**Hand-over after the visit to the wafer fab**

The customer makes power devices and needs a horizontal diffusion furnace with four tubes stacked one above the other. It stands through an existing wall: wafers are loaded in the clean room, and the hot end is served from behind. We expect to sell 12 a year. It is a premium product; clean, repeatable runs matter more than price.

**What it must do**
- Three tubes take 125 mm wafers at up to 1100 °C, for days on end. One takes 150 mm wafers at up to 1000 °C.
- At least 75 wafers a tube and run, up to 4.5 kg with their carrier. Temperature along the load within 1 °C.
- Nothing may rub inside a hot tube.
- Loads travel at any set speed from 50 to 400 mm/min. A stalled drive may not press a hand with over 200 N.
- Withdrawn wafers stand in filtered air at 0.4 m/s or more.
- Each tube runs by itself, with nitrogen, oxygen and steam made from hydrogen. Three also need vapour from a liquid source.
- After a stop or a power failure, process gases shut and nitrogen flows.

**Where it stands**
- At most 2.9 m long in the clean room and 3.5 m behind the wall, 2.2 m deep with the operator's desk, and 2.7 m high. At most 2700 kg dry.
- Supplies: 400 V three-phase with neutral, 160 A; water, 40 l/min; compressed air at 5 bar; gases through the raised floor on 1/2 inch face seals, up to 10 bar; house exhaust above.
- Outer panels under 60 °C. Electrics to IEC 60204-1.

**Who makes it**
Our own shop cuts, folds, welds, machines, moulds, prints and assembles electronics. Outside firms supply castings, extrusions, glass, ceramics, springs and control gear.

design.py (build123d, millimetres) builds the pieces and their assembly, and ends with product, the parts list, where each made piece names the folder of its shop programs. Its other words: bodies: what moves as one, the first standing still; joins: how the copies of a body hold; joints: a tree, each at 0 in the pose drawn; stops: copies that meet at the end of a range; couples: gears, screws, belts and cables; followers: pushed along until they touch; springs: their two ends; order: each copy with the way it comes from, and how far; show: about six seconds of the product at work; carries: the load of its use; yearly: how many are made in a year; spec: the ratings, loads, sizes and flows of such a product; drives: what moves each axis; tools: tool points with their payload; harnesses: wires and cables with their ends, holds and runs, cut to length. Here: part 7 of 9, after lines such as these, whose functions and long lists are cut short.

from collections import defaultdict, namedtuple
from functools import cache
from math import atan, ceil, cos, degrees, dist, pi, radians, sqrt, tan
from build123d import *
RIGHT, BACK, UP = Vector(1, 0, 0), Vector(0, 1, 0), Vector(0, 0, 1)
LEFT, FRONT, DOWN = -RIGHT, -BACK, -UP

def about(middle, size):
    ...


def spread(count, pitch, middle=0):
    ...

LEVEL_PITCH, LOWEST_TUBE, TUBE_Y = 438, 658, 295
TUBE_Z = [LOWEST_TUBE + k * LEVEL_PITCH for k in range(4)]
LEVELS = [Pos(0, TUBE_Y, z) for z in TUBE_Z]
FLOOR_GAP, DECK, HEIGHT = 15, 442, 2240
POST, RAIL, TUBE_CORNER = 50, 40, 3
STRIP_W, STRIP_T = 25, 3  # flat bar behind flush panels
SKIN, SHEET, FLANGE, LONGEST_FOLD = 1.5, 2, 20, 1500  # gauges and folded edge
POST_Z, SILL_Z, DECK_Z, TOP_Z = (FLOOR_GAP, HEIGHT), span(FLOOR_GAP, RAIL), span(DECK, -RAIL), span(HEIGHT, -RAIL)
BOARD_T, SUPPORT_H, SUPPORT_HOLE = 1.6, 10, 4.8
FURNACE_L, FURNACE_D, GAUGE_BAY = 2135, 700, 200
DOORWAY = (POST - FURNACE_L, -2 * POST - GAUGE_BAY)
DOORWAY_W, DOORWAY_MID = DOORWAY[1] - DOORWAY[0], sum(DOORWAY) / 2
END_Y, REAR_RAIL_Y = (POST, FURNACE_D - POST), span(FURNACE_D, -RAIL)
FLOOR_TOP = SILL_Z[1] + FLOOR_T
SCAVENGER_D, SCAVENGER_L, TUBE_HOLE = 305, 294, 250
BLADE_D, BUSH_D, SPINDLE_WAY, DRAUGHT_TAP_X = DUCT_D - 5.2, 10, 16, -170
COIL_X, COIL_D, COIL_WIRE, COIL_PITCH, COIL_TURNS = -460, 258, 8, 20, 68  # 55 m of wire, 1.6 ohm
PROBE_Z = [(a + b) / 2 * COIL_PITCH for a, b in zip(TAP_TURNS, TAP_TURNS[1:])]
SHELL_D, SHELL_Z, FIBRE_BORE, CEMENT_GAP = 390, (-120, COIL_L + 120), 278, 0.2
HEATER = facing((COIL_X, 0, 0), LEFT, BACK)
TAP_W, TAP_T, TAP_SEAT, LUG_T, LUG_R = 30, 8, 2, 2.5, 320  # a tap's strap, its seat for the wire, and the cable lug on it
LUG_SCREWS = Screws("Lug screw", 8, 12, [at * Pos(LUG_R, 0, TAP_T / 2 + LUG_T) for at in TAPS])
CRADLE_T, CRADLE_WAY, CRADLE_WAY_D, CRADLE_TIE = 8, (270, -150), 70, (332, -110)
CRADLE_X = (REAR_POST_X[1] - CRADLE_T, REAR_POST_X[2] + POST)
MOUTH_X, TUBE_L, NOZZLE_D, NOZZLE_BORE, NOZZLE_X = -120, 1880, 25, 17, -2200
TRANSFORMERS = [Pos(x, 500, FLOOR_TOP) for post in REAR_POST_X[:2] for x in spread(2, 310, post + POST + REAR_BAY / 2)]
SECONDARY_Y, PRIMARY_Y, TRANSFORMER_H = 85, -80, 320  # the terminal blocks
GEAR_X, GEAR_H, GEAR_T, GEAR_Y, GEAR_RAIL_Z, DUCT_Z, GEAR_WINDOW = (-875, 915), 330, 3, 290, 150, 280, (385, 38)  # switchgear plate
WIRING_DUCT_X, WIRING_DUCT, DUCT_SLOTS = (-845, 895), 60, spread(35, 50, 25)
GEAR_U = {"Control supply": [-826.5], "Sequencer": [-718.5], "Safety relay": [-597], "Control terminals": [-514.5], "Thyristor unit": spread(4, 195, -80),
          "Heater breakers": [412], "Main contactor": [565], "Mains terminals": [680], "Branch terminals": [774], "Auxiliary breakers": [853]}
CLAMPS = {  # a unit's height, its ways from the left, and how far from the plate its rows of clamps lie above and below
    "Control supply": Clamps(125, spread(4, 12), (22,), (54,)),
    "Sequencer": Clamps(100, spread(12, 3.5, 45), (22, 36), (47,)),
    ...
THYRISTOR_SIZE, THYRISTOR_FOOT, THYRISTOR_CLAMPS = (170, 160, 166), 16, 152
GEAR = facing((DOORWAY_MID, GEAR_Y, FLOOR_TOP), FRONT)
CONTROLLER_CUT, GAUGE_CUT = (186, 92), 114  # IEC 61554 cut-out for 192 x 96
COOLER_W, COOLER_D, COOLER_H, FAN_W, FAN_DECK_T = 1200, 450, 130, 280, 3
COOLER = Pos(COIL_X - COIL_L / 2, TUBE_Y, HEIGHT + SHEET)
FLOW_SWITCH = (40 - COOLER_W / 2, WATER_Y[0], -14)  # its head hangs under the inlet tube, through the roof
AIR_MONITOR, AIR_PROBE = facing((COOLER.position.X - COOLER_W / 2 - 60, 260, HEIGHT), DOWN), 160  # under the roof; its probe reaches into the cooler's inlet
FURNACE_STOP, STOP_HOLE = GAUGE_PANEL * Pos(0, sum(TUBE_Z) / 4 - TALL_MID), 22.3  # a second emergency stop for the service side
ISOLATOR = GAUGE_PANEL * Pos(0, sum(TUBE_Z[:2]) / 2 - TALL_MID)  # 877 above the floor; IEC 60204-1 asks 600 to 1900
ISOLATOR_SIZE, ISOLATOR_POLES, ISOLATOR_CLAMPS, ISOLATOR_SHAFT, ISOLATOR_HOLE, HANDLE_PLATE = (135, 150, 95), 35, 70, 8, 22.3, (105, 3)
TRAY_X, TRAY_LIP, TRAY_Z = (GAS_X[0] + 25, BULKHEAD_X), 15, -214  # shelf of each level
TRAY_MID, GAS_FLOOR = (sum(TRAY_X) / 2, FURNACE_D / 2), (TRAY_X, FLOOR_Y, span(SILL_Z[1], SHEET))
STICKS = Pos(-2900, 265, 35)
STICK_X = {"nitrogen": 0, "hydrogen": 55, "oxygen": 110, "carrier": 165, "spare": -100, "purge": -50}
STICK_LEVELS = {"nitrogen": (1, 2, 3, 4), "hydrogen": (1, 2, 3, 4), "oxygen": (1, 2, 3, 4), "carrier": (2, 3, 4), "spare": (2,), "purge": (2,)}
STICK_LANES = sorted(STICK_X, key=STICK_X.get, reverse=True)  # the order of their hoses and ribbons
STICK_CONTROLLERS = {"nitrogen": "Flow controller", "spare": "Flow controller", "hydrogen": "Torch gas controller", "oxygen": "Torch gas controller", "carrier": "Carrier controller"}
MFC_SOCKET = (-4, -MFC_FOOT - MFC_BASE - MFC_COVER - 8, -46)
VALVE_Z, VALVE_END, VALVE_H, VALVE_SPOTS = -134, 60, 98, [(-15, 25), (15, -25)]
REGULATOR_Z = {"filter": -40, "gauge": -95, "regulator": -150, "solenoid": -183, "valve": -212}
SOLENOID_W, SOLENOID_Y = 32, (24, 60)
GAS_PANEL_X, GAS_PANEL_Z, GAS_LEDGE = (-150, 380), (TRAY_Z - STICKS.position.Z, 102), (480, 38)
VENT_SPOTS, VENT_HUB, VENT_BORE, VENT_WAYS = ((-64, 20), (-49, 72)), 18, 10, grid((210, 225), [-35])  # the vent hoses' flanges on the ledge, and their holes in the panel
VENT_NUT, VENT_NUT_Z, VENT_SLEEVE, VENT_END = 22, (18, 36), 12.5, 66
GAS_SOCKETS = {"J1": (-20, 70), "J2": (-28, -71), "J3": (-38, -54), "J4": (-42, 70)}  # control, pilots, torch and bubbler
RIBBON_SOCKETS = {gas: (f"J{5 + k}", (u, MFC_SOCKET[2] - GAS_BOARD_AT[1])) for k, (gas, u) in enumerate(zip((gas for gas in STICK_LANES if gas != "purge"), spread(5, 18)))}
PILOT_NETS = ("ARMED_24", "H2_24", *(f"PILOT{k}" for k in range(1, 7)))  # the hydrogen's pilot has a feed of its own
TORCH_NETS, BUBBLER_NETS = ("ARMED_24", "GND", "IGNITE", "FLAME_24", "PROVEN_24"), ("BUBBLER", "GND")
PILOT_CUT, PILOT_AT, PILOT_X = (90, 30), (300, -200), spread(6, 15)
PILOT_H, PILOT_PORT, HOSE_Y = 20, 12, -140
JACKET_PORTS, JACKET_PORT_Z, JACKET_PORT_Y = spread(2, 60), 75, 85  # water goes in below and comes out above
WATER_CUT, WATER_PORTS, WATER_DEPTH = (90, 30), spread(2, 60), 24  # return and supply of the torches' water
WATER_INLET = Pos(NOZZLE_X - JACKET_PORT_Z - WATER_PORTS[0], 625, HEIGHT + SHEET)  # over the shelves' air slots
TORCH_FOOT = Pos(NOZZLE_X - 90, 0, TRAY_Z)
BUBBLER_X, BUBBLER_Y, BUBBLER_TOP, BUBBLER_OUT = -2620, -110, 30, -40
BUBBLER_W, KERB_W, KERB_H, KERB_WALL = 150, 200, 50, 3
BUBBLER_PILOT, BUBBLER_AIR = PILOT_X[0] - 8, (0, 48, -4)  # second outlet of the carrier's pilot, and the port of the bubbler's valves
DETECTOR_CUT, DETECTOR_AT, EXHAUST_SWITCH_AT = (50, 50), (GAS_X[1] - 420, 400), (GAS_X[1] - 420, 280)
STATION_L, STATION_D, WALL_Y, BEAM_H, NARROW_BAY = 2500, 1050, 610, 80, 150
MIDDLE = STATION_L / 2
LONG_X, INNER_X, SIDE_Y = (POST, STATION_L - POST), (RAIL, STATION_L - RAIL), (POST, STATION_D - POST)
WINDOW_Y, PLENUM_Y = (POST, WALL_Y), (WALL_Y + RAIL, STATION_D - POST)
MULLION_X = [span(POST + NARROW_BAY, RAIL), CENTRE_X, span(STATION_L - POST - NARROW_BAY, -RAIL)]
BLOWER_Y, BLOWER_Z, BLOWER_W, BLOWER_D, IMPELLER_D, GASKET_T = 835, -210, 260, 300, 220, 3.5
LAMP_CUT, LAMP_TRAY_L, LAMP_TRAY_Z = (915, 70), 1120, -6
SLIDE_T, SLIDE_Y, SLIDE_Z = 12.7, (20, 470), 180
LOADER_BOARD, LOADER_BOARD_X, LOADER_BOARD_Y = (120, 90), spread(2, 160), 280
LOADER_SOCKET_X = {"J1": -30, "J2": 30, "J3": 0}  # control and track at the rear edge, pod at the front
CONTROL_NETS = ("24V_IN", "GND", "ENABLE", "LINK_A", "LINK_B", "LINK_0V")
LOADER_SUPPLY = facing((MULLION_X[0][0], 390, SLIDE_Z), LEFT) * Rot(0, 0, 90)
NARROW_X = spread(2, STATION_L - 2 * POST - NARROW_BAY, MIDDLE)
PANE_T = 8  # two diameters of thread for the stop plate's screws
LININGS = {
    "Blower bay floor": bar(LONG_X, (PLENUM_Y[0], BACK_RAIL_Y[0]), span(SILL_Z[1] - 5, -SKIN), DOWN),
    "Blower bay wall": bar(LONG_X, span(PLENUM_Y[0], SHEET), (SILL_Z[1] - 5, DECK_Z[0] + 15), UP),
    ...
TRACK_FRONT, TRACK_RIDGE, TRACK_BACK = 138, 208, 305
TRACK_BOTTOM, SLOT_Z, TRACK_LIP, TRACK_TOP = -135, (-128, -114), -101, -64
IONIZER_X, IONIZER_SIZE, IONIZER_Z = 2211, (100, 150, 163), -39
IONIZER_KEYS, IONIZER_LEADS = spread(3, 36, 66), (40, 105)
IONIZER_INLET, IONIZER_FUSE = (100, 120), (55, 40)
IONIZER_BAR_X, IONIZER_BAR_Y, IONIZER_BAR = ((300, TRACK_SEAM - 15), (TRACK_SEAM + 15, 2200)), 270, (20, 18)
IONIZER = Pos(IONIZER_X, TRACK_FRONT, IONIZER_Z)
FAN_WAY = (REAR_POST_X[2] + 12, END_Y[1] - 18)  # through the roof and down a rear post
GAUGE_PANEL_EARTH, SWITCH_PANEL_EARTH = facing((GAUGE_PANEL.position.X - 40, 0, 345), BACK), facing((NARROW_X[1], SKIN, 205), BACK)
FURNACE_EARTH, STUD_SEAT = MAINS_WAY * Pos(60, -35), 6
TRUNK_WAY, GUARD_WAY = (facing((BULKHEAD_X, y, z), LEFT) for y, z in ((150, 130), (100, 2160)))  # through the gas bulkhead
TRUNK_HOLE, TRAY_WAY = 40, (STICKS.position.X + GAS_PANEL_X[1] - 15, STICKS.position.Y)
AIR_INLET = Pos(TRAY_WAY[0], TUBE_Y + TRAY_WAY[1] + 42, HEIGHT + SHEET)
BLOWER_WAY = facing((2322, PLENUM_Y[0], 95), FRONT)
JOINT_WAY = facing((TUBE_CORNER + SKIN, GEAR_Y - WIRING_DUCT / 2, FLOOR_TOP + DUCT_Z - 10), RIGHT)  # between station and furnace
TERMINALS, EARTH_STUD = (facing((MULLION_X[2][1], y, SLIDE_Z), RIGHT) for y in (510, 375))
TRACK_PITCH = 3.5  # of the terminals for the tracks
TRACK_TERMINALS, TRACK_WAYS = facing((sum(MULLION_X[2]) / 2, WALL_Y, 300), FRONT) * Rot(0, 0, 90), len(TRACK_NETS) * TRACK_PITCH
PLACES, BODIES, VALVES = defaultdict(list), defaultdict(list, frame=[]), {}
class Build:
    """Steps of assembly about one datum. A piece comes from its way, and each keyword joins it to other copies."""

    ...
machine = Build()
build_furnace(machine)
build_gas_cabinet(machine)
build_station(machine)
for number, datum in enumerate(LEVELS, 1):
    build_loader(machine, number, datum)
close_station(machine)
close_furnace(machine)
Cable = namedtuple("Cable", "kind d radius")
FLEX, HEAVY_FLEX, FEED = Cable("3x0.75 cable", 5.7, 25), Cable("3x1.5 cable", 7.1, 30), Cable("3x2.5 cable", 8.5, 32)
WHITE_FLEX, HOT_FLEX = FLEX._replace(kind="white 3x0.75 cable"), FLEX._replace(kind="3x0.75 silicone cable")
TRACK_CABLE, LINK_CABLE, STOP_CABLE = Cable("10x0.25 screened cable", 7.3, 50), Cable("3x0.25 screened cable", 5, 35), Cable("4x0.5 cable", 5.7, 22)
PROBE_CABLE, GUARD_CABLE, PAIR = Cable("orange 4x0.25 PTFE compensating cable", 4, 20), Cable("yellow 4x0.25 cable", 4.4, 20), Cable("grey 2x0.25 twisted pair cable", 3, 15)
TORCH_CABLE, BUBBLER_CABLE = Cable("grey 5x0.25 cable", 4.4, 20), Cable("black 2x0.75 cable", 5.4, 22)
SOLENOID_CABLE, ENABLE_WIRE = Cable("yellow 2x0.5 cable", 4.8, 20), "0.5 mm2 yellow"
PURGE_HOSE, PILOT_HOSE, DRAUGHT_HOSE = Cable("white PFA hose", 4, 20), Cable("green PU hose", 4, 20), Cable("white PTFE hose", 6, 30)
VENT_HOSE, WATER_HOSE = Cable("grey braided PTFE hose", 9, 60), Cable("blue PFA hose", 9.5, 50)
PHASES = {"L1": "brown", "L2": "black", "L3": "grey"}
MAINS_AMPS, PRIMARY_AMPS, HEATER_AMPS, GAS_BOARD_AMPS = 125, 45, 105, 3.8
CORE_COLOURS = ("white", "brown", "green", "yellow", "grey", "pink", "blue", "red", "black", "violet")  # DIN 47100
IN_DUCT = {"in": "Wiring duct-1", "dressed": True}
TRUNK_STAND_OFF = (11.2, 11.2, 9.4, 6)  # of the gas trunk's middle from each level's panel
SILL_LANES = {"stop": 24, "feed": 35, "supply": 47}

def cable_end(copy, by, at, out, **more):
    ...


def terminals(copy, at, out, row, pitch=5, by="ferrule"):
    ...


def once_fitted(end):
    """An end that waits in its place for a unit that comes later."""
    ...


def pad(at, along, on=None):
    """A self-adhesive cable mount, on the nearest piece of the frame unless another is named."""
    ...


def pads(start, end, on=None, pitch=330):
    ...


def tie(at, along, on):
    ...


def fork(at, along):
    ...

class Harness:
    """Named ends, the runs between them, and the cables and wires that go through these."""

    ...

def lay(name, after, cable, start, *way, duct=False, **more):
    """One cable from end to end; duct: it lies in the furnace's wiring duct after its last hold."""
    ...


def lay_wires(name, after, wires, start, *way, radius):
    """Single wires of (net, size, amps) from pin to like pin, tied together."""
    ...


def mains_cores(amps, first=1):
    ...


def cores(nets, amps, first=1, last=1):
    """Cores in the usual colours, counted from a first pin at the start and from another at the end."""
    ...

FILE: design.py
def mains_end(u, way):
    return terminals("Station terminals-1", (TERMINALS * Pos(u, way.Z * RAIL / 2, 22)).position, way, BACK)


def track_end(u, way, deck=34):
    return terminals("Track terminals-1", TRACK_TERMINALS.position + way * (RAIL / 2) + Vector(0, -deck, u), way, DOWN, TRACK_PITCH)


def gear_end(piece, u, v, depth=None, n=1, **more):
    """Terminals in the top or bottom of a unit on the top-hat rail, measured from its middle and from the plate."""
    at = GEAR * Pos(GEAR_U[piece][n - 1] + u, GEAR_RAIL_Z + v, depth or (36 if v > 0 else 47))
    return terminals(f"{piece}-{n}", at.position, UP if v > 0 else DOWN, RIGHT, **more)


def nearest_slot(x):
    return min((DOORWAY_MID + slot for slot in DUCT_SLOTS), key=lambda slot: abs(slot - x))


def under_duct(piece, u, v, n=1, **more):
    """Terminals in a unit's top, in line with the nearest slot of the wiring duct."""
    middle = DOORWAY_MID + GEAR_U[piece][n - 1]
    return gear_end(piece, nearest_slot(middle + u) - middle, v, 22, n, **more)


def clamps(piece, out, ways, row=0):
    """Pins 1, 2 and so on in these ways of a row, above or below; ways past the row's end go on in the next."""
    h, us, above, below = CLAMPS[piece]
    spots = [(us[(way - 1) % len(us)], (above if out is UP else below)[row + (way - 1) // len(us)]) for way in ways]
    pins = [(GEAR * Pos(GEAR_U[piece][0] + u, GEAR_RAIL_Z + out.Z * h / 2, z)).position for u, z in spots]
    return cable_end(f"{piece}-1", "ferrule", sum(pins, Vector()) / len(pins), out, row=list(RIGHT), pins={str(k): list(pin) for k, pin in enumerate(pins, 1)})


def gas_board_end(n, ref, spot, proud=18):
    """The back of the plug in a gas board's socket."""
    return {"board": f"Gas board-{n}", "ref": ref, "at": list((PLACES["Gas board"][n - 1] * Pos(*spot, BOARD_T + proud)).position), "out": list(FRONT)}


def board_end(n, ref):
    """The back of the plug in a loader board's socket."""
    out, proud = (FRONT, 3) if ref == "J3" else (BACK, 8)
    at = PLACES["Loader board"][n - 1] * Pos(LOADER_SOCKET_X[ref], out.Y * (LOADER_BOARD[1] / 2 + proud), BOARD_T + 3.5)
    return {"board": f"Loader board-{n}", "ref": ref, "at": list(at.position), "out": list(out)}


def in_bushing(x, u, v):
    """A point on a lane through the bushing between station and furnace, which lines up with the wiring duct."""
    return (x, JOINT_WAY.position.Y + u, JOINT_WAY.position.Z + v)

def through_duct(harness, v):
    """Joins all its ends to a trunk that lies in the wiring duct; those from below enter by the nearest slot."""
    drops = sorted((in_bushing(nearest_slot(end["at"][0]) if end["out"][2] else end["at"][0], 8, v), label) for label, end in harness.ends.items())
    forks = [fork(Vector(corner) + RIGHT * 22, RIGHT) for corner, _ in drops[1:-1]]
    if forks[1:]:
        harness.run(*forks, **IN_DUCT)
    for (corner, label), branch in zip(drops, forks[:1] + forks + forks[-1:]):
        x, y, _ = harness.ends[label]["at"]
        harness.run(label, *([(corner[0], y, corner[2] - 38)] if abs(x - corner[0]) > 5 else []), corner, branch, radius=15)


def along_floor(start, end, y, d):
    return pads(*((x, y, FLOOR_TOP + d / 2 + 0.2) for x in (start, end)), "Furnace floor-1")


def along_sill(lane, cable, start, end):
    return pads(*((x, WALL_Y - cable.d / 2 - 0.2, SILL_LANES[lane]) for x in (start, end)), "Middle sill-1")


def along_bay_wall(start, end, z, d):
    """Mounts on the wall behind the drawers, and on the middle mullion if it stands between; the last is a tie."""
    way, gap = RIGHT if end > start else LEFT, d / 2 + 0.2

    def wall(x):
        return (x, PLENUM_Y[0] - gap, z)

    before, leave, meet, part, land, after = (MIDDLE + way.X * u for u in (-170, -130, -40, 40, 130, 170))
    if (start < MIDDLE) == (end < MIDDLE):
        stops = pads(wall(start), wall(end))
    else:
        stops = [*pads(wall(start), wall(before)), wall(leave), (meet, WALL_Y - gap, z), pad((MIDDLE, WALL_Y - gap, z), way), (part, WALL_Y - gap, z),
                 wall(land), *pads(wall(after), wall(end))]
    return [*stops[:-1], tie(wall(end), way, "Blower bay wall-1")]


def lay_mains():
    """Terminals, isolator, contactor and breakers; controls, fans and station are tapped ahead of the contactor, so that they run on after a stop, the torches behind it."""
    def phases(stage):
        return [(f"{net} {stage}", f"70 mm2 {colour} 600 V", MAINS_AMPS) for net, colour in PHASES.items()]

    line, load = (terminals("Main isolator-1", (ISOLATOR * Pos(0, way.Z * ISOLATOR_SIZE[1] / 2, -ISOLATOR_CLAMPS)).position, way, RIGHT, ISOLATOR_POLES) | {"after": "@gauge panel"}
                  for way in (UP, DOWN))
    start, post, top = clamps("Mains terminals", UP, (1, 2, 3)), (-POST / 2, POST + 14), line["at"][2] + 75
    x, _, z = Vector(start["at"]) + UP * 46
    lay_wires("isolator line", "@switchgear", phases("IN"), start, (x, 120, z), (-200, 120, z), (*post, z), *pads((*post, DECK + 40), (*post, top - 100)),
              (*post, top), (*line["at"][:2], top), line, radius=38)
    end, post = gear_end("Main contactor", 0, 75, 85, pitch=28), (-POST - 14, POST - 12)
    x, y, z = Vector(end["at"]) + UP * 86
    lay_wires("isolator load", "@switchgear", phases("ON"), load, (*post, LOWEST_TUBE - 10), *pads((*post, LOWEST_TUBE - 60), (*post, DECK + 20)),
              (*post, z), (post[0], y - 30, z), (x, y, z), end, radius=38)
    start, end = gear_end("Main contactor", 0, -75, 35, pitch=28), gear_end("Heater breakers", 72, -42.5, 35, pitch=18)
    lay_wires("heater bus", "@switchgear", phases("HEAT"), start, (*end["at"][:2], start["at"][2] - 46), end, radius=38)
    tap = Harness("auxiliary feed", "@switchgear", {"contactor": under_duct("Main contactor", 10, 75, pitch=6), "terminals": clamps("Mains terminals", UP, (4, 5)),
                                                    "breakers": clamps("Auxiliary breakers", UP, (1, 5, 7, 2, 9, 3)), "bus": under_duct("Heater breakers", 63, 42.5)})
    through_duct(tap, 9)
    tap.wires += [[f"{net} ON", f"contactor.{pin}", f"breakers.{pin}", f"6 mm2 {colour} 600 V", 16] for pin, (net, colour) in enumerate(PHASES.items(), 1)]
    tap.wires += [["N", "terminals.1", "breakers.4", "6 mm2 blue 600 V", 16], ["PE", "terminals.2", "breakers.5", "6 mm2 green-yellow"],
                  ["L3 HEAT", "bus.1", "breakers.6", "6 mm2 grey 600 V", 7]]
    branches = [(f"{net} {circuit}", f"1.5 mm2 {colour} 600 V", amps) for circuit, amps in (("CONTROLS", 2.5), ("TORCHES", 7), ("FANS", 1.2)) for net, colour in (("L", "brown"), ("N", "blue"))]
    lay_wires("branches", "@switchgear", [*branches, ("PE", "1.5 mm2 green-yellow")], clamps("Auxiliary breakers", DOWN, (*range(1, 7), 10)),
              clamps("Branch terminals", DOWN, range(3, 10), 2), radius=24)
    start, end = cable_end("Earth stud-1", "ring M6", FURNACE_EARTH.position + UP * STUD_SEAT, BACK, row=list(UP)), clamps("Mains terminals", DOWN, [6])
    lay_wires("furnace earth", "Earth stud-1", [("PE", "35 mm2 green-yellow")], start, (*end["at"][:2], FLOOR_TOP + 45), end, radius=36)
    start, end, lane = clamps("Branch terminals", DOWN, (1, 2, 3)), clamps("Control supply", DOWN, (2, 3, 4)), along_floor(-620, -1480, 140, FLEX.d)
    (_, y, z), (x, behind, _) = lane[0]["at"], end["at"]
    lay("control mains", "@switchgear", FLEX, start, (*start["at"][:2], z + 20), (start["at"][0], y, z), *lane, (-1520, y, z), (-1620, behind, z),
        *along_floor(-1660, x + 70, behind, FLEX.d), (x, behind, z), end, cores=mains_cores(2.3))


def lay_transformers():
    """Each primary lies between two phases. Each secondary winding loops through its thyristor before it reaches the heater's terminals."""
    start, lane = gear_end("Heater breakers", -27, -42.5, 45, pitch=18), GEAR_Y + 62
    primaries = {f"primary {n}": terminals(f"Transformer-{n}", (at * Pos(0, PRIMARY_Y - 15, TRANSFORMER_H - 20)).position, FRONT, RIGHT, 30) for n, at in enumerate(TRANSFORMERS, 1)}
    loom, (x, y, _), z = Harness("primaries", "@switchgear", {"breakers": start, **primaries}), start["at"], FLOOR_TOP + GEAR_WINDOW[1]
    mounts = [pad((at.position.X + 45, lane, FLOOR_TOP + 6.3 * sqrt(n)), LEFT, "Furnace floor-1") for n, at in enumerate(TRANSFORMERS, 1)]
    loom.run("breakers", (x, y, z), (x, lane, z), *mounts[::-1], radius=35, cover="ties")
    for n, (at, mount, pair) in enumerate(zip(TRANSFORMERS, mounts, (("L1", "L2"), ("L2", "L3"), ("L3", "L1"), ("L1", "L2"))), 1):
        x, _, z = primaries[f"primary {n}"]["at"]
        loom.run(mount, (x, *mount["at"][1:]), (x, lane, z), f"primary {n}", cover="ties")
        loom.wires += [[f"{net} T{n}", f"breakers.{2 * n - 2 + pin}", f"primary {n}.{pin}", f"25 mm2 {PHASES[net]} 600 V", PRIMARY_AMPS] for pin, net in enumerate(pair, 1)]
        windings = terminals(f"Transformer-{n}", (at * Pos(-55, SECONDARY_Y, TRANSFORMER_H)).position, UP, RIGHT, 18)
        switch, (x, _, z) = gear_end("Thyristor unit", 0, 80, THYRISTOR_CLAMPS, n, pitch=18), Vector(windings["at"]) + UP * 33
        lay_wires(f"thyristors {n}", "@switchgear", [(f"ZONE {n}.{zone} {side}", "35 mm2 silicone red", HEATER_AMPS) for zone in (1, 2, 3) for side in ("IN", "OUT")],
                  windings, (x, at.position.Y + PRIMARY_Y, z), (*switch["at"][:2], z), switch, radius=25)


def lay_heater_leads(n, level):
    """Up the cradles of the levels below, then through the heater's own cradles to its four taps."""
    point, start = Build(level).point, terminals(f"Transformer-{n}", (TRANSFORMERS[n - 1] * Pos(70, SECONDARY_Y, TRANSFORMER_H)).position, UP, RIGHT, 18)
    lugs = {f"tap {k}": cable_end(f"Coil tap-{4 * n - 4 + k}", "ring M8", (level * HEATER * at * Pos(0, 0, -LUG_T)).position, DOWN, row=list(LEFT)) for k, at in enumerate(LUG_SCREWS.places, 1)}
    leads, (x, y, z), rear = Harness(f"heater {n}", f"@heater {n}", {"transformer": start, **lugs}), start["at"], TUBE_Y + CRADLE_TIE[0]
    riser, split = [], fork((x, y, z + 45), UP)
    if n > 1:
        cradle, side = ((0, -1), (0, 1), (1, -1))[n - 2]
        beside = CRADLE_X[cradle] + CRADLE_T / 2 + side * 16.3
        split = fork(point(beside + side * 110, CRADLE_TIE[0] - 20, -260), UP)
        riser = [(x, rear, z + 75), (beside, rear, LOWEST_TUBE + CRADLE_TIE[1] - 55),
                 *(tie((beside, rear, TUBE_Z[k] + CRADLE_TIE[1]), UP, f"Heater cradle-{2 * k + cradle + 1}") for k in range(n - 1)),
                 (beside, rear, TUBE_Z[n - 2] + 35), Vector(split["at"]) + DOWN * 45]
    leads.run("transformer", *riser, split, radius=35, cover="ties")
    x = split["at"][0]
    for k, ((label, lug), u) in enumerate(zip(lugs.items(), spread(4, -11)), 1):
        end, lane = lug["at"][0], (CRADLE_WAY[0] + u, CRADLE_WAY[1] - sqrt((CRADLE_WAY_D / 2 - 5.3) ** 2 - u * u))
        passed = sorted((abs(at - x), at, j) for j, at in enumerate(CRADLE_X, 1) if min(x, end) < at < max(x, end))
        lashings = [pad(point(at + CRADLE_T / 2, *lane), RIGHT if end > x else LEFT, f"Heater cradle-{2 * n - 2 + j}") for _, at, j in passed]
        leads.run(split, *([point(x, *lane), *lashings, point(end, lane[0], lane[1] + 50)] if abs(end - x) > 70 else []), label, radius=32)
        leads.wires.append([f"TAP {n}.{k}", f"transformer.{k}", f"{label}.1", "35 mm2 silicone white", HEATER_AMPS])


def controller_end(n, u, way):
    """Terminals in the top or the back of a temperature controller."""
    spot = (u, CONTROLLER_CUT[1] / 2, -65) if way is UP else (u, 24, -95)
    return once_fitted(terminals(f"Temperature controller-{n}", (PLACES["Temperature controller"][n - 1] * Pos(*spot)).position, way, RIGHT, 3.5))


def lay_probes(n, level):
    """Both elements of each thermocouple, and the draught gauge's contact, go down the gauge bay's post and along the sill to the controller."""
    point, end, y = Build(level).point, controller_end(n, -45, UP), -SHELL_D / 2 - 24
    probes = {f"probe {k}": cable_end(f"Thermocouple-{3 * n - 3 + k}", "lead", point(COIL_X - z + 13, y, 0), RIGHT) for k, z in enumerate(PROBE_Z, 1)}
    gauge, back = f"Pressure gauge-{n}", 42 - SKIN - TUBE_Y
    loom = Harness(f"probes {n}", "Door interlock-2", {"controller": end, "gauge": once_fitted(terminals(gauge, point(DRAUGHT_TAP_X, back, -30), BACK, RIGHT)), **probes})
    (near, middle, _), x, z = (COIL_X - z for z in PROBE_Z), spread(4, 10, DOORWAY[1] + POST / 2)[n - 1], spread(4, -9.3, sum(DECK_Z) / 2)[n - 1]
    post, sill = pads((x, POST + 4.7, TUBE_Z[n - 1] - 110), (x, POST + 4.7, DECK + 50)), pads((DOORWAY[1] - 100, RAIL + 4.7, z), (end["at"][0] + 70, RAIL + 4.7, z))
    joins = [fork(point(u + 120, y, -17), RIGHT) for u in (near, middle)]
    heads = [pad(point(u, y, -13.2 - r), RIGHT, probe["on"]) for u, r, probe in zip((near, middle), (3.4, 2), probes.values())]
    loom.run("probe 3", heads[1], joins[1], heads[0], joins[0], point(x, y - 10, -17), *post,
             (x, POST + 4.7, z), (DOORWAY[1] - 35, POST + 4.7, z), *sill, (end["at"][0], RAIL + 15, z), "controller", radius=22, cover="ties")
    for label, branch in zip(probes, joins):
        loom.run(label, branch, radius=PROBE_CABLE.radius)
    loom.run("gauge", point(x, back + 30, -45), post[0], radius=PAIR.radius)
    for k, label in enumerate(probes):
        loom.cable(PROBE_CABLE, label, "controller", cores=cores([f"{use} {n}.{k + 1}{pole}" for use in ("CONTROL", "LIMIT") for pole in "+-"], {}, 1, 1 + 4 * k))
    loom.cable(PAIR, "gauge", "controller", cores=cores(("+24V", f"DRAUGHT {n}"), {}, 1, 13))
    lay(f"draught {n}", "Pressure gauge-4", DRAUGHT_HOSE, cable_end(gauge, "fitting", point(DRAUGHT_TAP_X, back, 0), BACK),
        cable_end(f"Scavenger drum-{n}", "fitting", point(DRAUGHT_TAP_X, -SCAVENGER_D / 2, 0), FRONT))


def lay_furnace_control():
    """24 V, firing pulses and links; the controllers' cut-outs lie in series on the safety relay, which holds the contactor. The sequencer only reads the relay's state."""
    ends = {"sequencer": clamps("Sequencer", UP, range(1, 12)), "relay": clamps("Safety relay", UP, range(16, 23)), "supply": clamps("Control supply", UP, (2, 3)),
            "terminals": clamps("Control terminals", UP, range(1, 23)), "contactor": under_duct("Main contactor", -30, 75)}
    for n in range(1, 5):
        ends |= {f"controller {n}": controller_end(n, -30, BACK), f"thyristors {n}": under_duct("Thyristor unit", 60, 80, n, pitch=3.5)}
    loom = Harness("furnace control", "@switchgear", ends)
    through_duct(loom, 9)
    poles = ((1, "+24V", "red"), (2, "GND", "black"))
    consumers = {"sequencer": 0.7, "relay": 0.7, **{f"{unit} {n}": amps for unit, amps in (("controller", 0.7), ("thyristors", 0.3)) for n in range(1, 5)}}
    loom.wires += [[net, f"supply.{pin}", f"terminals.{pin}", f"6 mm2 {colour}", 20] for pin, net, colour in poles]
    for k, (label, amps) in enumerate(consumers.items(), 1):
        loom.wires += [[net, f"terminals.{2 * k + pin}", f"{label}.{pin}", f"0.75 mm2 {colour}", amps] for pin, net, colour in poles]
    chain = ["relay.3", *(f"controller {n}.{pin}" for n in range(1, 5) for pin in (3, 4)), "relay.4"]
    loom.wires += [[f"CUT-OUT {k}", start, end, "0.5 mm2 yellow", 0.05] for k, (start, end) in enumerate(zip(chain[::2], chain[1::2]))]
    loom.wires += [[net, f"relay.{pin}", end, "0.75 mm2 blue", 0.5] for pin, (net, end) in enumerate((("A1", "contactor.1"), ("A2", "contactor.2"), ("RELAY STATE", "sequencer.3")), 5)]
    for n in range(1, 5):
        loom.wires += [[f"FIRE {n}.{k}", f"controller {n}.{5 + k}", f"thyristors {n}.{3 + k}", f"0.5 mm2 {CORE_COLOURS[k]}", 0.02] for k in range(4)]
        loom.cable(PAIR, "sequencer", f"controller {n}", cores=cores(CONTROL_NETS[3:5], {}, 2 + 2 * n, 9))


def lay_guards():
    """Door interlocks, the furnace's stop button, both flow switches, the air monitor, the hydrogen detector and the exhaust switch:
    along the headers, down the furnace's end post and into the duct."""
    ends = {f"door {k}": cable_end(f"Door interlock-{k}", "lead", at.position + DOWN * 11 + BACK * 10, BACK)
            for k, at in enumerate(PLACES["Door interlock"], 1)}
    on_roof = {"detector": ("Hydrogen detector-1", DETECTOR_AT), "exhaust": ("Exhaust switch-1", EXHAUST_SWITCH_AT)}
    ends |= {label: cable_end(copy, "lead", (u + DETECTOR_CUT[0] / 2, v, HEIGHT - 10), RIGHT) for label, (copy, (u, v)) in on_roof.items()}
    ends["water"] = cable_end("Cooler-1", "lead", (COOLER * Pos(FLOW_SWITCH)).position + FRONT * 12, FRONT)
    ends["air"] = cable_end("Air monitor-1", "lead", (AIR_MONITOR * Pos(-20, 0, 12)).position, LEFT)
    ends["torch water"] = cable_end("Water manifold-1", "lead", (WATER_INLET * Pos(0, -WATER_CUT[1] / 2, -12)).position, FRONT)
    ends["stop"] = once_fitted(terminals("Stop shroud-2", (FURNACE_STOP * Pos(0, 0, -50)).position, BACK, RIGHT, 4))
    (x, y, z), header, radius = GUARD_WAY.position, RAIL + 2.4, GUARD_CABLE.radius

    def to_relay(name, labels, along, row, lane):
        relay = clamps("Safety relay", UP, range(5, 25), row) | {"fitted_in_place": True}
        loom = Harness(name, "Door interlock-3", {"relay": relay, **{label: ends[label] for label in labels}})
        down, lane = (along - FURNACE_L, POST + 0.8 + 2.65 * sqrt(len(labels))), in_bushing(0, *lane)[1:]
        post, bend = pads((*down, z - 130), (*down, DECK + 40)), fork((down[0] + 90, *lane), RIGHT)
        loom.run(*post, (*down, lane[1]), (down[0], *lane), bend, radius=30, cover="ties")
        slot = (nearest_slot(relay["at"][0]), relay["at"][1])
        loom.run(bend, (slot[0] - 60, *lane), (*slot, lane[1]), (*slot, relay["at"][2] + 32), "relay", radius=15, **IN_DUCT)
        for k, label in enumerate(labels):
            nets = ("S31", "S32", "S41", "S42") if label == "stop" else ("+24V", "GND", f"{label.upper()} A", f"{label.upper()} B")
            loom.cable(GUARD_CABLE, label, "relay", cores=cores(nets, {}, 1, 1 + 4 * k))
        return loom, down, post[0]

    loom, down, top = to_relay("furnace guards", ("door 1", "door 2", "stop", "water", "air"), 39, 2, (-10, 0))
    for label, height in zip(("stop", "door 1", "door 2"), spread(3, 10, sum(TOP_Z) / 2)):
        start, _, level = ends[label]["at"]
        if label == "stop":
            post, start = (DOORWAY[1] + POST + 2.4, POST - 12), DOORWAY[1] - 20
            lead = [(post[0] + 30, POST + 25, level + 20), (*post, level + 70), *pads((*post, level + 110), (*post, z - 70)),
                    (*post, z - 40), (post[0], POST + 12, z + 10), (start, POST + 12, height)]
        else:
            lead = [(start - 50, header + 20, height)]
        loom.run(label, *lead, (start - 90, header, height), *pads((start - 120, header, height), (DOORWAY[0] + 110, header, height), pitch=280),
                 (DOORWAY[0] + 70, header, height), (down[0] + 5, down[1] + 5, z - 10), top, radius=radius)
    start, lane = ends["water"]["at"][0], (POST + 50, HEIGHT - 2.4)
    loom.run("water", (start, lane[0], HEIGHT - 12), (start - 60, *lane), *pads((start - 90, *lane), (down[0] + 110, *lane), "Furnace roof-1"),
             (down[0] + 70, *lane), (down[0], down[1] + 15, z), top, radius=radius)
    start, lane = ends["air"]["at"][0], (ends["air"]["at"][1], lane[1])
    loom.run("air", (start - 70, *lane), pad((start - 100, *lane), LEFT, "Furnace roof-1"), (down[0] + 60, *lane), (down[0] + 15, down[1] + 80, z + 30), (down[0], down[1] + 30, z - 10), top, radius=radius)
    loom, down, top = to_relay("gas guards", ("door 3", *on_roof, "torch water"), 25, 3, (-15, 10))
    split = fork((x - 35, y, z), RIGHT)
    loom.run("door 3", (ends["door 3"]["at"][0] + 25, y, z), split, radius=radius)
    for label, (_, (_, v)) in on_roof.items():
        loom.run(label, pad((x - 250, v, HEIGHT - 2.4), RIGHT, "Gas roof-1"), (x - 200, v, HEIGHT - 2.4), (x - 90, y, z), split, radius=radius)
    u, v, _ = ends["torch water"]["at"]
    loom.run("torch water", (u, v - 70, HEIGHT - 2.4), *pads((u, v - 100, HEIGHT - 2.4), (u, y + 200, HEIGHT - 2.4), "Gas roof-1"), (u, y + 160, HEIGHT - 2.4), (x - 90, y, z), split, radius=radius)
    loom.run(split, (down[0], y, z), (*down, z - 90), top, radius=30, cover="ties")


def lay_gas_trunk():
    """24 V and link for each gas board, mains for each torch, and the safety relay's own wires to the boards and to the hydrogen inlet:
    along the furnace's floor, then up the edge of the gas panels."""
    breaker, supply, ports = clamps("Branch terminals", DOWN, range(1, 13), 1), clamps("Control terminals", DOWN, range(2, 10)), clamps("Sequencer", DOWN, range(1, 13))
    coil = (PLACES["Hydrogen regulator"][0] * Pos(0, SOLENOID_Y[1] - 12, REGULATOR_Z["solenoid"] - SOLENOID_W / 2)).position
    ends = {"breaker": breaker, "supply": supply, "relay": clamps("Safety relay", DOWN, range(15, 21)), "sequencer": ports, "hydrogen": cable_end("Hydrogen regulator-1", "mould", coil, DOWN)}
    for n, level in enumerate(LEVELS, 1):
        ends |= {f"board {n}": gas_board_end(n, "J1", GAS_SOCKETS["J1"]), f"torch {n}": cable_end(f"Torch heater-{n}", "mould", (level * TORCH_FOOT * Pos(0, 35, 20)).position, BACK)}
    trunk, lane, (x, y, z) = Harness("gas trunk", "Trunk grommet-1", ends), along_floor(-620, -1680, 118, 13.7), TRUNK_WAY.position
    joins, floor = [pad((u, y, FLOOR_TOP + r), LEFT, "Furnace floor-1") for u, r in ((-1820, 8.2), (-1900, 9), (-1990, 10.8))], lane[0]["at"][1:]
    mounts = [[pad(Build(level).point(TRAY_WAY[0], TRAY_WAY[1] - TRUNK_STAND_OFF[k], height), UP, f"Gas panel-{k + 1}") for height in (TRAY_Z + 25, -70)] for k, level in enumerate(LEVELS)]
    foot, split, low = mounts[0][0]["at"][:2], fork((x - 50, y, z), LEFT), GAS_FLOOR[2][1] + SOLENOID_CABLE.d / 2 + 0.2
    trunk.run("breaker", (*breaker["at"][:2], floor[1] + 20), (breaker["at"][0], *floor), *lane, *joins, (x + 120, y, FLOOR_TOP + 11), (x + 50, y, z), split, (x - 120, y, z), (*foot, z + 130),
              *sum(mounts, []), radius=50, cover="ties")
    trunk.run(split, (x - 120, y, z), (x - 260, y, low), (x - 320, y, low), *pads((x - 320, y + 60, low), (x - 320, coil.Y - 60, low), "Gas floor-1"), (x - 320, coil.Y, low),
              pad((coil.X + 80, coil.Y, low), LEFT, "Gas floor-1"), (coil.X, coil.Y, low), "hydrogen", radius=SOLENOID_CABLE.radius + 5)
    trunk.cable(SOLENOID_CABLE, "relay", "hydrogen", cores=cores(("H2 INLET", "GND"), {"H2 INLET": 0.35, "GND": 0.35}, 5))
    for label, mount in zip(("supply", "relay", "sequencer"), joins):
        u, v, _ = ends[label]["at"]
        trunk.run(label, (u, v, FLOOR_TOP + 22), (u - 55, y, mount["at"][2]), mount, radius=LINK_CABLE.radius, cover="ties")
    for n, (level, (low, high)) in enumerate(zip(LEVELS, mounts), 1):
        point, (u, v), board, torch_x = Build(level).point, TRAY_WAY, f"board {n}", TORCH_FOOT.position.X
        trunk.run(low, point(u, v - 12, TRAY_Z + 65), point(u + 70, v - 60, TRAY_Z + 65), point(u + 130, v - 110, TRAY_Z + 3), pad(point(u + 180, v - 110, TRAY_Z + 3), RIGHT, f"Gas shelf-{n}"),
                  point(torch_x, v - 110, TRAY_Z + 5), f"torch {n}")
        trunk.run(high, point(u, v - 16, -40), point(u, v - 72, ends[board]["at"][2] - TUBE_Z[n - 1]), board, radius=LINK_CABLE.radius, cover="ties")
        trunk.cable(HOT_FLEX, "breaker", f"torch {n}", cores=mains_cores(1.75, 3 * n - 2))
        trunk.cable(LINK_CABLE, "sequencer", board, cores=cores(CONTROL_NETS[3:], {}, 3 * n - 2, 4))
        trunk.wires.append(["ENABLE", f"relay.{n}", f"{board}.3", ENABLE_WIRE, 0.02])
        trunk.wires += [[net, f"supply.{2 * n - 2 + pin}", f"{board}.{pin}", f"0.75 mm2 {colour}", GAS_BOARD_AMPS] for pin, (net, colour) in enumerate(zip(CONTROL_NETS, ("red", "black")), 1)]


def lay_gas_level(n, level):
    """From the gas board: ribbons that gather in front of the flow controllers, and the leads of pilots, torch and bubbler."""
    stick, point, after = Build(level * STICKS).point, Build(level).point, f"Hydrogen line-{n}"
    controllers = [(k, gas) for k in range(1, 5) for gas, levels in STICK_LEVELS.items() if k in levels and gas in RIBBON_SOCKETS]
    for lane, (gas, socket) in enumerate(RIBBON_SOCKETS.items()):
        if (n, gas) in controllers:
            (x, y, z), end = stick(STICK_X[gas] + MFC_SOCKET[0], *MFC_SOCKET[1:]), gas_board_end(n, *socket, 13.5) | {"exit": list(FRONT)}
            number = [one for one in controllers if STICK_CONTROLLERS[one[1]] == STICK_CONTROLLERS[gas]].index((n, gas)) + 1
            start = cable_end(f"{STICK_CONTROLLERS[gas]} cover-{number}", "IDC 20", (x, y, z), FRONT, row=list(UP), exit=list(FRONT))
            ribbon = Harness(f"{gas} ribbon {n}", after, {"start": start, "end": end})
            ribbon.run("start", *((u, y - 58 - 2 * lane, z) for u in (x, end["at"][0])), "end", radius=20 + 2 * lane, dressed=True)
            ribbon.cables.append({"kind": "grey ribbon 20-way", "from": "start", "to": "end", "amps": 0.2})

    (u, _), (_, v) = about(PILOT_AT[0], PILOT_CUT[0] + 10), PILOT_AT
    start, end = gas_board_end(n, "J2", GAS_SOCKETS["J2"]), terminals(f"Pilot manifold-{n}", stick(u, -PILOT_H / 2, v), LEFT, UP, 3.5)
    lay_wires(f"pilots {n}", after, [(net, f"AWG24 {colour}", 0.15) for net, colour in zip(PILOT_NETS, CORE_COLOURS)], start, stick(u - 25, -40, v + 30), end, radius=10)

    def lead(name, cable, ref, x, *way, **more):
        start, shelf = gas_board_end(n, ref, GAS_SOCKETS[ref]), TRAY_Z + cable.d / 2 + 0.2
        lay(f"{name} {n}", after, cable, start, point(x, 185, -135), point(x, 180, shelf), pad(point(x, 120, shelf), FRONT, f"Gas shelf-{n}"), *way, **more)

    lead("torch", TORCH_CABLE, "J3", BUBBLER_X - 45, point(BUBBLER_X - 45, 20, TRAY_Z + 2.4), pad(point(BUBBLER_X + 140, 20, TRAY_Z + 2.4), RIGHT, f"Gas shelf-{n}"),
         cable_end(f"Torch heater-{n}", "mould", (level * TORCH_FOOT * Pos(-25, 20, 20)).position, LEFT), cores=cores(TORCH_NETS, {}))
    if n in STICK_LEVELS["carrier"]:
        end = cable_end(f"Bubbler-{STICK_LEVELS['carrier'].index(n) + 1}", "mould", point(BUBBLER_X - 60, BUBBLER_Y + BUBBLER_W / 2, TRAY_Z + KERB_H + 15), BACK)
        lead("bubbler", BUBBLER_CABLE, "J4", BUBBLER_X - 60, end, cores=cores(BUBBLER_NETS, dict.fromkeys(BUBBLER_NETS, 2.5)))


def lay_pilot_air():
    """From the roof's manifold down the back of the gas panels."""
    (x, y, z), (u, v) = AIR_INLET.position, TRAY_WAY
    ends = {}
    for n, (offset, level) in enumerate(zip(spread(4, 9), LEVELS), 1):
        ends |= {f"roof {n}": cable_end("Air manifold-1", "fitting", (x + offset, y, z - 20), DOWN),
                 f"pilots {n}": cable_end(f"Pilot manifold-{n}", "fitting", Build(level * STICKS).point(PILOT_AT[0] - 20, 12, PILOT_AT[1]), BACK)}
    air = Harness("pilot air", "Air manifold-1", ends)
    mounts = [[pad(Build(level).point(u, v + SHEET + 1.2 + 2.4 * sqrt(n), height), DOWN, f"Gas panel-{n}") for height in (-60, 115)] for n, level in enumerate(LEVELS, 1)]
    air.run(*sum(mounts, [])[::-1], cover="ties")
    for n, (level, (low, _)) in enumerate(zip(LEVELS, mounts), 1):
        point = Build(level).point
        air.run(f"roof {n}", mounts[-1][-1], radius=PILOT_HOSE.radius)
        air.run(low, point(u, v + 18, -95), point(u - 15, v + 42, STICKS.position.Z + PILOT_AT[1]), f"pilots {n}", radius=PILOT_HOSE.radius)
        air.cable(PILOT_HOSE, f"roof {n}", f"pilots {n}")


def lay_pilot_hoses():
    """Each valve's hose loops out from its bonnet and runs above the shelf to the pilot manifold."""
    for (n, gas), valve in VALVES.items():
        point, x, manifold = Build(LEVELS[n - 1] * STICKS).point, STICK_X[gas], f"Pilot manifold-{n}"
        lane = STICK_LANES.index(gas)
        port, y, z = PILOT_AT[0] + PILOT_X[lane], HOSE_Y - 8 * lane, PILOT_AT[1] + PILOT_PORT
        lay(f"{gas} pilot {n}", manifold, PILOT_HOSE, cable_end(valve, "fitting", point(x, -VALVE_H, VALVE_Z), FRONT),
            point(x, y, VALVE_Z), point(port, y, z), cable_end(manifold, "fitting", point(port, -PILOT_H, z), FRONT))


def lay_bubbler_hoses():
    """From the carrier's pilot, under the other hoses, to the bubbler's two valves."""
    for k, n in enumerate(STICK_LEVELS["carrier"], 1):
        point, shelf = Build(LEVELS[n - 1]).point, TRAY_Z + PILOT_HOSE.d / 2 + 0.2
        x, y, z = STICKS.position + (PILOT_AT[0] + BUBBLER_PILOT, -PILOT_H, PILOT_AT[1] + PILOT_PORT)
        lay(f"bubbler pilot {n}", f"Hydrogen line-{n}", PILOT_HOSE, cable_end(f"Pilot manifold-{n}", "fitting", point(x, y, z), FRONT), point(x, y - 45, z), point(x, y - 65, shelf),
            pad(point(x, y - 110, shelf), FRONT, f"Gas shelf-{n}"), point(x, 60, shelf), cable_end(f"Bubbler-{k}", "fitting", point(*Vector(BUBBLER_AIR) + (BUBBLER_X, BUBBLER_Y)), BACK))


def lay_torch_water():
    """From the roof down to the lowest jacket, up from jacket to jacket through the shelves' air slots, and back to the roof."""
    back, supply = (cable_end("Water manifold-1", "fitting", (WATER_INLET * Pos(u, 0, -WATER_DEPTH)).position, DOWN) for u in WATER_PORTS)
    inlets, outlets = ([cable_end(f"Torch heater-{n}", "fitting", Build(level).point(NOZZLE_X - JACKET_PORT_Z, JACKET_PORT_Y, z), BACK) for n, level in enumerate(LEVELS, 1)]
                       for z in JACKET_PORTS)

    def corner(lane, port):
        return (*lane["at"][:2], port["at"][2])

    def mount(lane, n):
        return pad((*lane["at"][:2], TUBE_Z[n - 1] + TRAY_Z - SHEET / 2), UP, f"Gas shelf-{n}")

    lay("torch water 1", "Water manifold-1", WATER_HOSE, inlets[0], corner(supply, inlets[0]), *(mount(supply, n) for n in (2, 3, 4)), supply)
    for n, (start, end) in enumerate(zip(outlets, inlets[1:]), 2):
        lay(f"torch water {n}", "Water manifold-1", WATER_HOSE, start, corner(back, start), mount(back, n), corner(back, end), end)
    lay("torch water return", "Water manifold-1", WATER_HOSE, outlets[-1], corner(back, outlets[-1]), back)


def lay_vent_hoses(n):
    """They take the exhausts of a leak detector and a purge pump into the draught behind the panel; their slack hangs beyond the flow controllers."""
    point, high, reach = Build(LEVELS[n - 1] * STICKS).point, GAS_PANEL_Z[1] + VENT_HOSE.d / 2 + 0.5, -158
    for k, ((_, y), (x, z), union) in enumerate(zip(VENT_SPOTS, VENT_WAYS, PLACES["Vent union"]), 1):
        end = union * Pos(0, 0, VENT_END)
        lay(f"vent {k}", f"Hydrogen line-{n}", VENT_HOSE, cable_end(f"Vent union-{k}", "fitting", end.position, Plane(end).z_dir), point(x, y, high),
            point(x, reach, high), point(x, reach, z), cable_end(f"Gas panel-{n}", "fitting", point(x, 0, z), FRONT))


def lay_fan_cable(n, u):
    """Through the roof, down a rear post and round the switchgear plate's end."""
    x, y, z = (COOLER * Pos(u, FAN_W / 2 - 8, COOLER_H + 14)).position
    side, roof, floor = spread(2, 9)[n - 1], HEIGHT + SHEET + 3, FLOOR_TOP + 3
    deck = roof + COOLER_H + FAN_DECK_T
    down, lane, end = FAN_WAY[0] + side, FAN_WAY[1] - 70 - side, clamps("Branch terminals", DOWN, range(4 + 3 * n, 7 + 3 * n))
    past = DOORWAY_MID + GEAR_X[1] + 40 + side
    on_roof = pads((x + 130, lane, roof), (down - 190, lane, roof), "Furnace roof-1") if down - x > 400 else []
    lay(f"fan {n}", "Cable grommet-1", HOT_FLEX, cable_end(f"Fan case-{n}", "mould", (x, y, z), BACK),
        (x, y + 60, deck), pad((x, y + 78, deck), BACK, "Fan deck-1"), (x, lane, deck), *([(x + 60, lane, roof), *on_roof, (down - 140, lane, roof)] if on_roof else []), (down, FAN_WAY[1], HEIGHT + 90), (down, FAN_WAY[1], HEIGHT - 50),
        (down, END_Y[1] - 3, HEIGHT - 110), *pads((down, END_Y[1] - 3, HEIGHT - 160), (down, END_Y[1] - 3, 160), pitch=390), (down, END_Y[1] - 3, floor),
        (down + 60, 540 + side, floor), pad((down + 200, 540 + side, floor), RIGHT, "Furnace floor-1"), (past, 540 + side, floor),
        pad((past, 400, floor), FRONT, "Furnace floor-1"), (past, 200 - side, floor), (end["at"][0], 200 - side, floor + 30), end, cores=mains_cores(0.6))


def lay_feed():
    """From its breaker in the furnace, through the bushing and along the middle sill to the station's terminals."""
    start, end, rail = clamps("Auxiliary breakers", DOWN, (7, 8, 9)), mains_end(-52, DOWN), SILL_Z[1] + 4.5
    _, y, z = in_bushing(0, 7, 3)
    lane = along_sill("feed", FEED, 200, 2050)
    lay("station feed", "Cable bushing-1", FEED, start, (start["at"][0], start["at"][1], 120), (-120, y + 20, 120), (-120, y, z), (42, y, z), (32, y, rail),
        pad((32, 400, rail), BACK), (32, 500, rail), (130, *lane[0]["at"][1:]), *lane, (2130, *lane[0]["at"][1:]), (*end["at"][:2], 65), end, cores=mains_cores(12))

def lay_station_mains():
    start, lane = mains_end(-30, DOWN), along_sill("supply", FLEX, 2120, 300)
    end = terminals("Loader supply-1", (LOADER_SUPPLY * Pos(-20, 85.5, 28)).position, BACK, UP, 9)
    lay("loader supply", "Cable bushing-1", FLEX, start, (*start["at"][:2], 78), (2200, *lane[0]["at"][1:]), *lane, (end["at"][0], *lane[0]["at"][1:]),
        (end["at"][0], 540, end["at"][2]), end, cores=mains_cores(0.8))

    stud, bar_end = (EARTH_STUD * Pos(0, 0, STUD_SEAT)).position, mains_end(-22, UP)
    earth = Harness("station earth", "Cable bushing-1", {"stud": cable_end("Earth stud-2", "ring M6", stud, UP, row=list(RIGHT)), "bar": bar_end})
    earth.run("stud", stud + UP * 55, (stud.X, bar_end["at"][1] - 25, stud.Z + 55), (*bar_end["at"][:2], stud.Z + 55), "bar", radius=15)
    earth.wires.append(["PE", "stud.1", "bar.1", "2.5 mm2 green-yellow"])

    poles = {f"switch {k}": terminals(f"Mains switch-{k}", (at * Pos(0, 0, -34)).position, BACK, UP, 11, "spade 6.3") for k, at in enumerate(PLACES["Mains switch"], 1)}
    strip, split = mains_end(-45, UP), fork((NARROW_X[1], 150, 296), BACK)
    switches = Harness("mains switches", "Mains switch-2", {**poles, "terminals": strip})
    switches.run(split, (NARROW_X[1], 190, 296), (2290, 240, 206), pad((2290, 300, 206), BACK), (2290, 340, 206), (strip["at"][0], 400, 270), (*strip["at"][:2], 270), "terminals", cover="ties")
    for k, (label, circuit, amps) in enumerate(zip(poles, ("BLOWERS", "SERVICES"), (4.4, 7.5))):
        switches.run(label, (NARROW_X[1], 125, 296), split)
        for pin, (net, colour) in enumerate((("L", "brown"), ("N", "blue"), (f"L {circuit}", "brown"), (f"N {circuit}", "blue")), 1):
            switches.wires.append([net, f"{label}.{pin}", f"terminals.{4 * k + pin}", f"1.5 mm2 {colour} 600 V", amps])

    (u, wall, high), start = BLOWER_WAY.position, mains_end(48, DOWN)
    end = terminals("Service socket-1", (PLACES["Service socket"][0] * Pos(0, 0, -28)).position, LEFT, BACK, 8)
    floor = LININGS["Blower bay floor"].ranges[2][1] + 3.8
    lay("service socket", "Station terminals-1", HEAVY_FLEX, start, (u, start["at"][1], high + 5), (u, wall + 110, high + 5), (u - 40, wall + 190, floor),
        pad((u - 40, wall + 240, floor), BACK), (u - 40, wall + 340, floor), (u + 50, wall + 340, high), end, cores=mains_cores(6))


def lay_panel_earths():
    """From the earth terminals to the studs of the two panels that carry mains switches."""
    switch, gauges = (cable_end(f"Earth stud-{n}", "ring M6", (at * Pos(0, 0, STUD_SEAT)).position, DOWN, row=list(BACK))
                      for n, at in ((3, SWITCH_PANEL_EARTH), (4, GAUGE_PANEL_EARTH)))
    start, low, x, z = mains_end(-62, DOWN), 125, MULLION_X[2][1] - 10, SLIDE_Z - RAIL / 2 - 2
    lay_wires("switch panel earth", "Mains switch-2", [("PE", "2.5 mm2 green-yellow")], start, (*start["at"][:2], low), (x, 320, z), pad((x, 240, z), FRONT), (x, 160, z),
              (*switch["at"][:2], z), switch, radius=15)
    start = clamps("Mains terminals", UP, [6])
    (x, back, high), (u, y, _), post = start["at"], gauges["at"], (POST + 4, 262)
    lay_wires("gauge panel earth", "@gauge panel", [("PE", "16 mm2 green-yellow")], start, (x, back - 60, high + 33), (x, 130, post[1]), (x, *post),
              pad((DOORWAY[1] + POST / 2, *post), RIGHT), (u - 40, *post), (u, y, post[1]), gauges, radius=25)


def lay_blower_cable(n, seat):
    """Back through the wall of the blower bay and along its floor."""
    x, y, z = (seat * Pos(BLOWER_W / 2, 15, BLOWER_Z)).position
    (u, wall, high), side, floor = BLOWER_WAY.position + DOWN * 3.5, spread(2, 8)[n - 1], LININGS["Blower bay floor"].ranges[2][1] + 3
    lane, start = wall + 60 + side, mains_end((20, -5)[n - 1], DOWN)
    lay(f"blower {n}", "Station terminals-1", FLEX, start, (u + side, start["at"][1], high), (u + side, lane, high), (u - 80, lane, floor),
        *pads((u - 120, lane, floor), (x + 200, lane, floor)), (x + 150, lane, floor), (x + 50, y, z), cable_end(f"Blower case-{n}", "mould", (x, y, z), RIGHT), cores=mains_cores(2.2))


def lay_lamp_cables():
    """Up the corner behind the end window, then under the caps' ends to the other lamp."""
    def lamp_end(k, way):
        return terminals(f"Lamp-{k}", PLACES["Lamp"][k - 1].position + way * (LAMP_CUT[0] / 2 + 3.5) + DOWN * 42, way, way.cross(UP), 3.5, "spring")

    start, end, x, y, gap = mains_end(-10, UP), lamp_end(2, RIGHT), STATION_L - PANE_T - STRIP_T - 4, WALL_Y - 3, LONG_X[1] + 5
    lay("lamps", "Ceiling grille-4", WHITE_FLEX, start, (*start["at"][:2], 280), (gap - 3, 555, 385), (gap - 3, 555, 465), (x, y, 510),
        *pads((x, y, 570), (x, y, 2060)), (x, y, 2110), (gap, 580, 2170), (gap, 580, end["at"][2]), (gap, *end["at"][1:]), end, cores=mains_cores(0.7))
    dip = [(x, end["at"][1], HEIGHT - 12) for x in spread(2, -70, MIDDLE)]
    lay("lamp link", "Ceiling grille-4", WHITE_FLEX, lamp_end(2, LEFT), *dip, lamp_end(1, RIGHT), cores=mains_cores(0.35))


def lay_ionizer_mains():
    start, strip, y = mains_end(32, UP), STATION_L - PANE_T - STRIP_T, WALL_Y - 19
    inlets = {f"ionizer {n}": cable_end(f"Ionizer box-{n}", "C13", (level * IONIZER * Pos(IONIZER_SIZE[0], *IONIZER_INLET)).position, RIGHT, row=list(BACK))
              for n, level in enumerate(LEVELS, 1)}
    loom = Harness("ionizer mains", "Ionizer box-4", {"terminals": start, **inlets})
    mounts = [pad((strip - r, y, z - 40), UP) for r, z in zip((7, 6.1, 5, 3), TUBE_Z)]
    loom.run("terminals", (*start["at"][:2], 300), (2438, 573, 395), (2438, 573, 480), (strip - 7, y, 570), *mounts, radius=40, cover="white ties")
    for k, ((label, inlet), mount) in enumerate(zip(inlets.items(), mounts)):
        x, _, z = mount["at"]
        loom.run(mount, (x, y, z + 30), (x - 35, *inlet["at"][1:]), label, radius=45)
        loom.cable(WHITE_FLEX, "terminals", label, cores=mains_cores(0.05, 1 + 3 * k))


def lay_ionizer_leads(n, level):
    """Two high-voltage leads loop from the box's side down to the bar on the track."""
    point, box = Build(level * IONIZER).point, f"Ionizer box-{n}"
    bar_y, bar_z = IONIZER_BAR_Y - TRACK_FRONT, TRACK_TOP + IONIZER_BAR[1] - IONIZER_Z
    for pole, z, x in zip(("minus", "plus"), IONIZER_LEADS, (-35, -75)):
        lay(f"ionizer {pole} {n}", box, Cable("black high-voltage cable 10 kV", 6, 25), cable_end(box, "mould", point(-14, 45, z), LEFT),
            point(x - 25, 45, z), cable_end(f"Ionizer bar-{n}", "lead", point(x, bar_y, bar_z), UP), amps=0.005)


def lay_stop_cable():
    """Both contacts go down the front post, round the base and along the duct to the safety relay."""
    start = terminals("Stop shroud-1", (PLACES["Stop shroud"][0] * Pos(0, 0, -50)).position, LEFT, BACK, 4)
    end, lane, gap, post, rail = clamps("Safety relay", UP, range(17, 21), 1), along_sill("stop", STOP_CABLE, 2330, 160), LONG_X[1] + 5, POST + 3, SILL_Z[1] + 3
    (x, y, z), sill, (_, lane_y, lane_z) = start["at"], lane[0]["at"][1:], in_bushing(0, 0, -9)
    lay("emergency stop", "Stop shroud-1", STOP_CABLE, start, (x - 35, y, z), (x - 35, y - 10, z - 60), (gap, post, z - 140), *pads((gap, post, z - 180), (gap, post, 160)),
        (gap, post, 110), (gap + 15, 120, rail), *pads((gap + 15, 180, rail), (gap + 15, 500, rail)), (gap + 15, 560, rail), (2430, 595, rail), (2390, *sill), *lane,
        (100, *sill), (70, 598, rail), (20, 570, rail), pad((20, 400, rail), FRONT), (20, lane_y, rail), (28, lane_y, lane_z), (end["at"][0] + 90, lane_y, lane_z),
        (*end["at"][:2], lane_z + 4), end, duct=True, cores=cores(("S11", "S12", "S21", "S22"), {}))
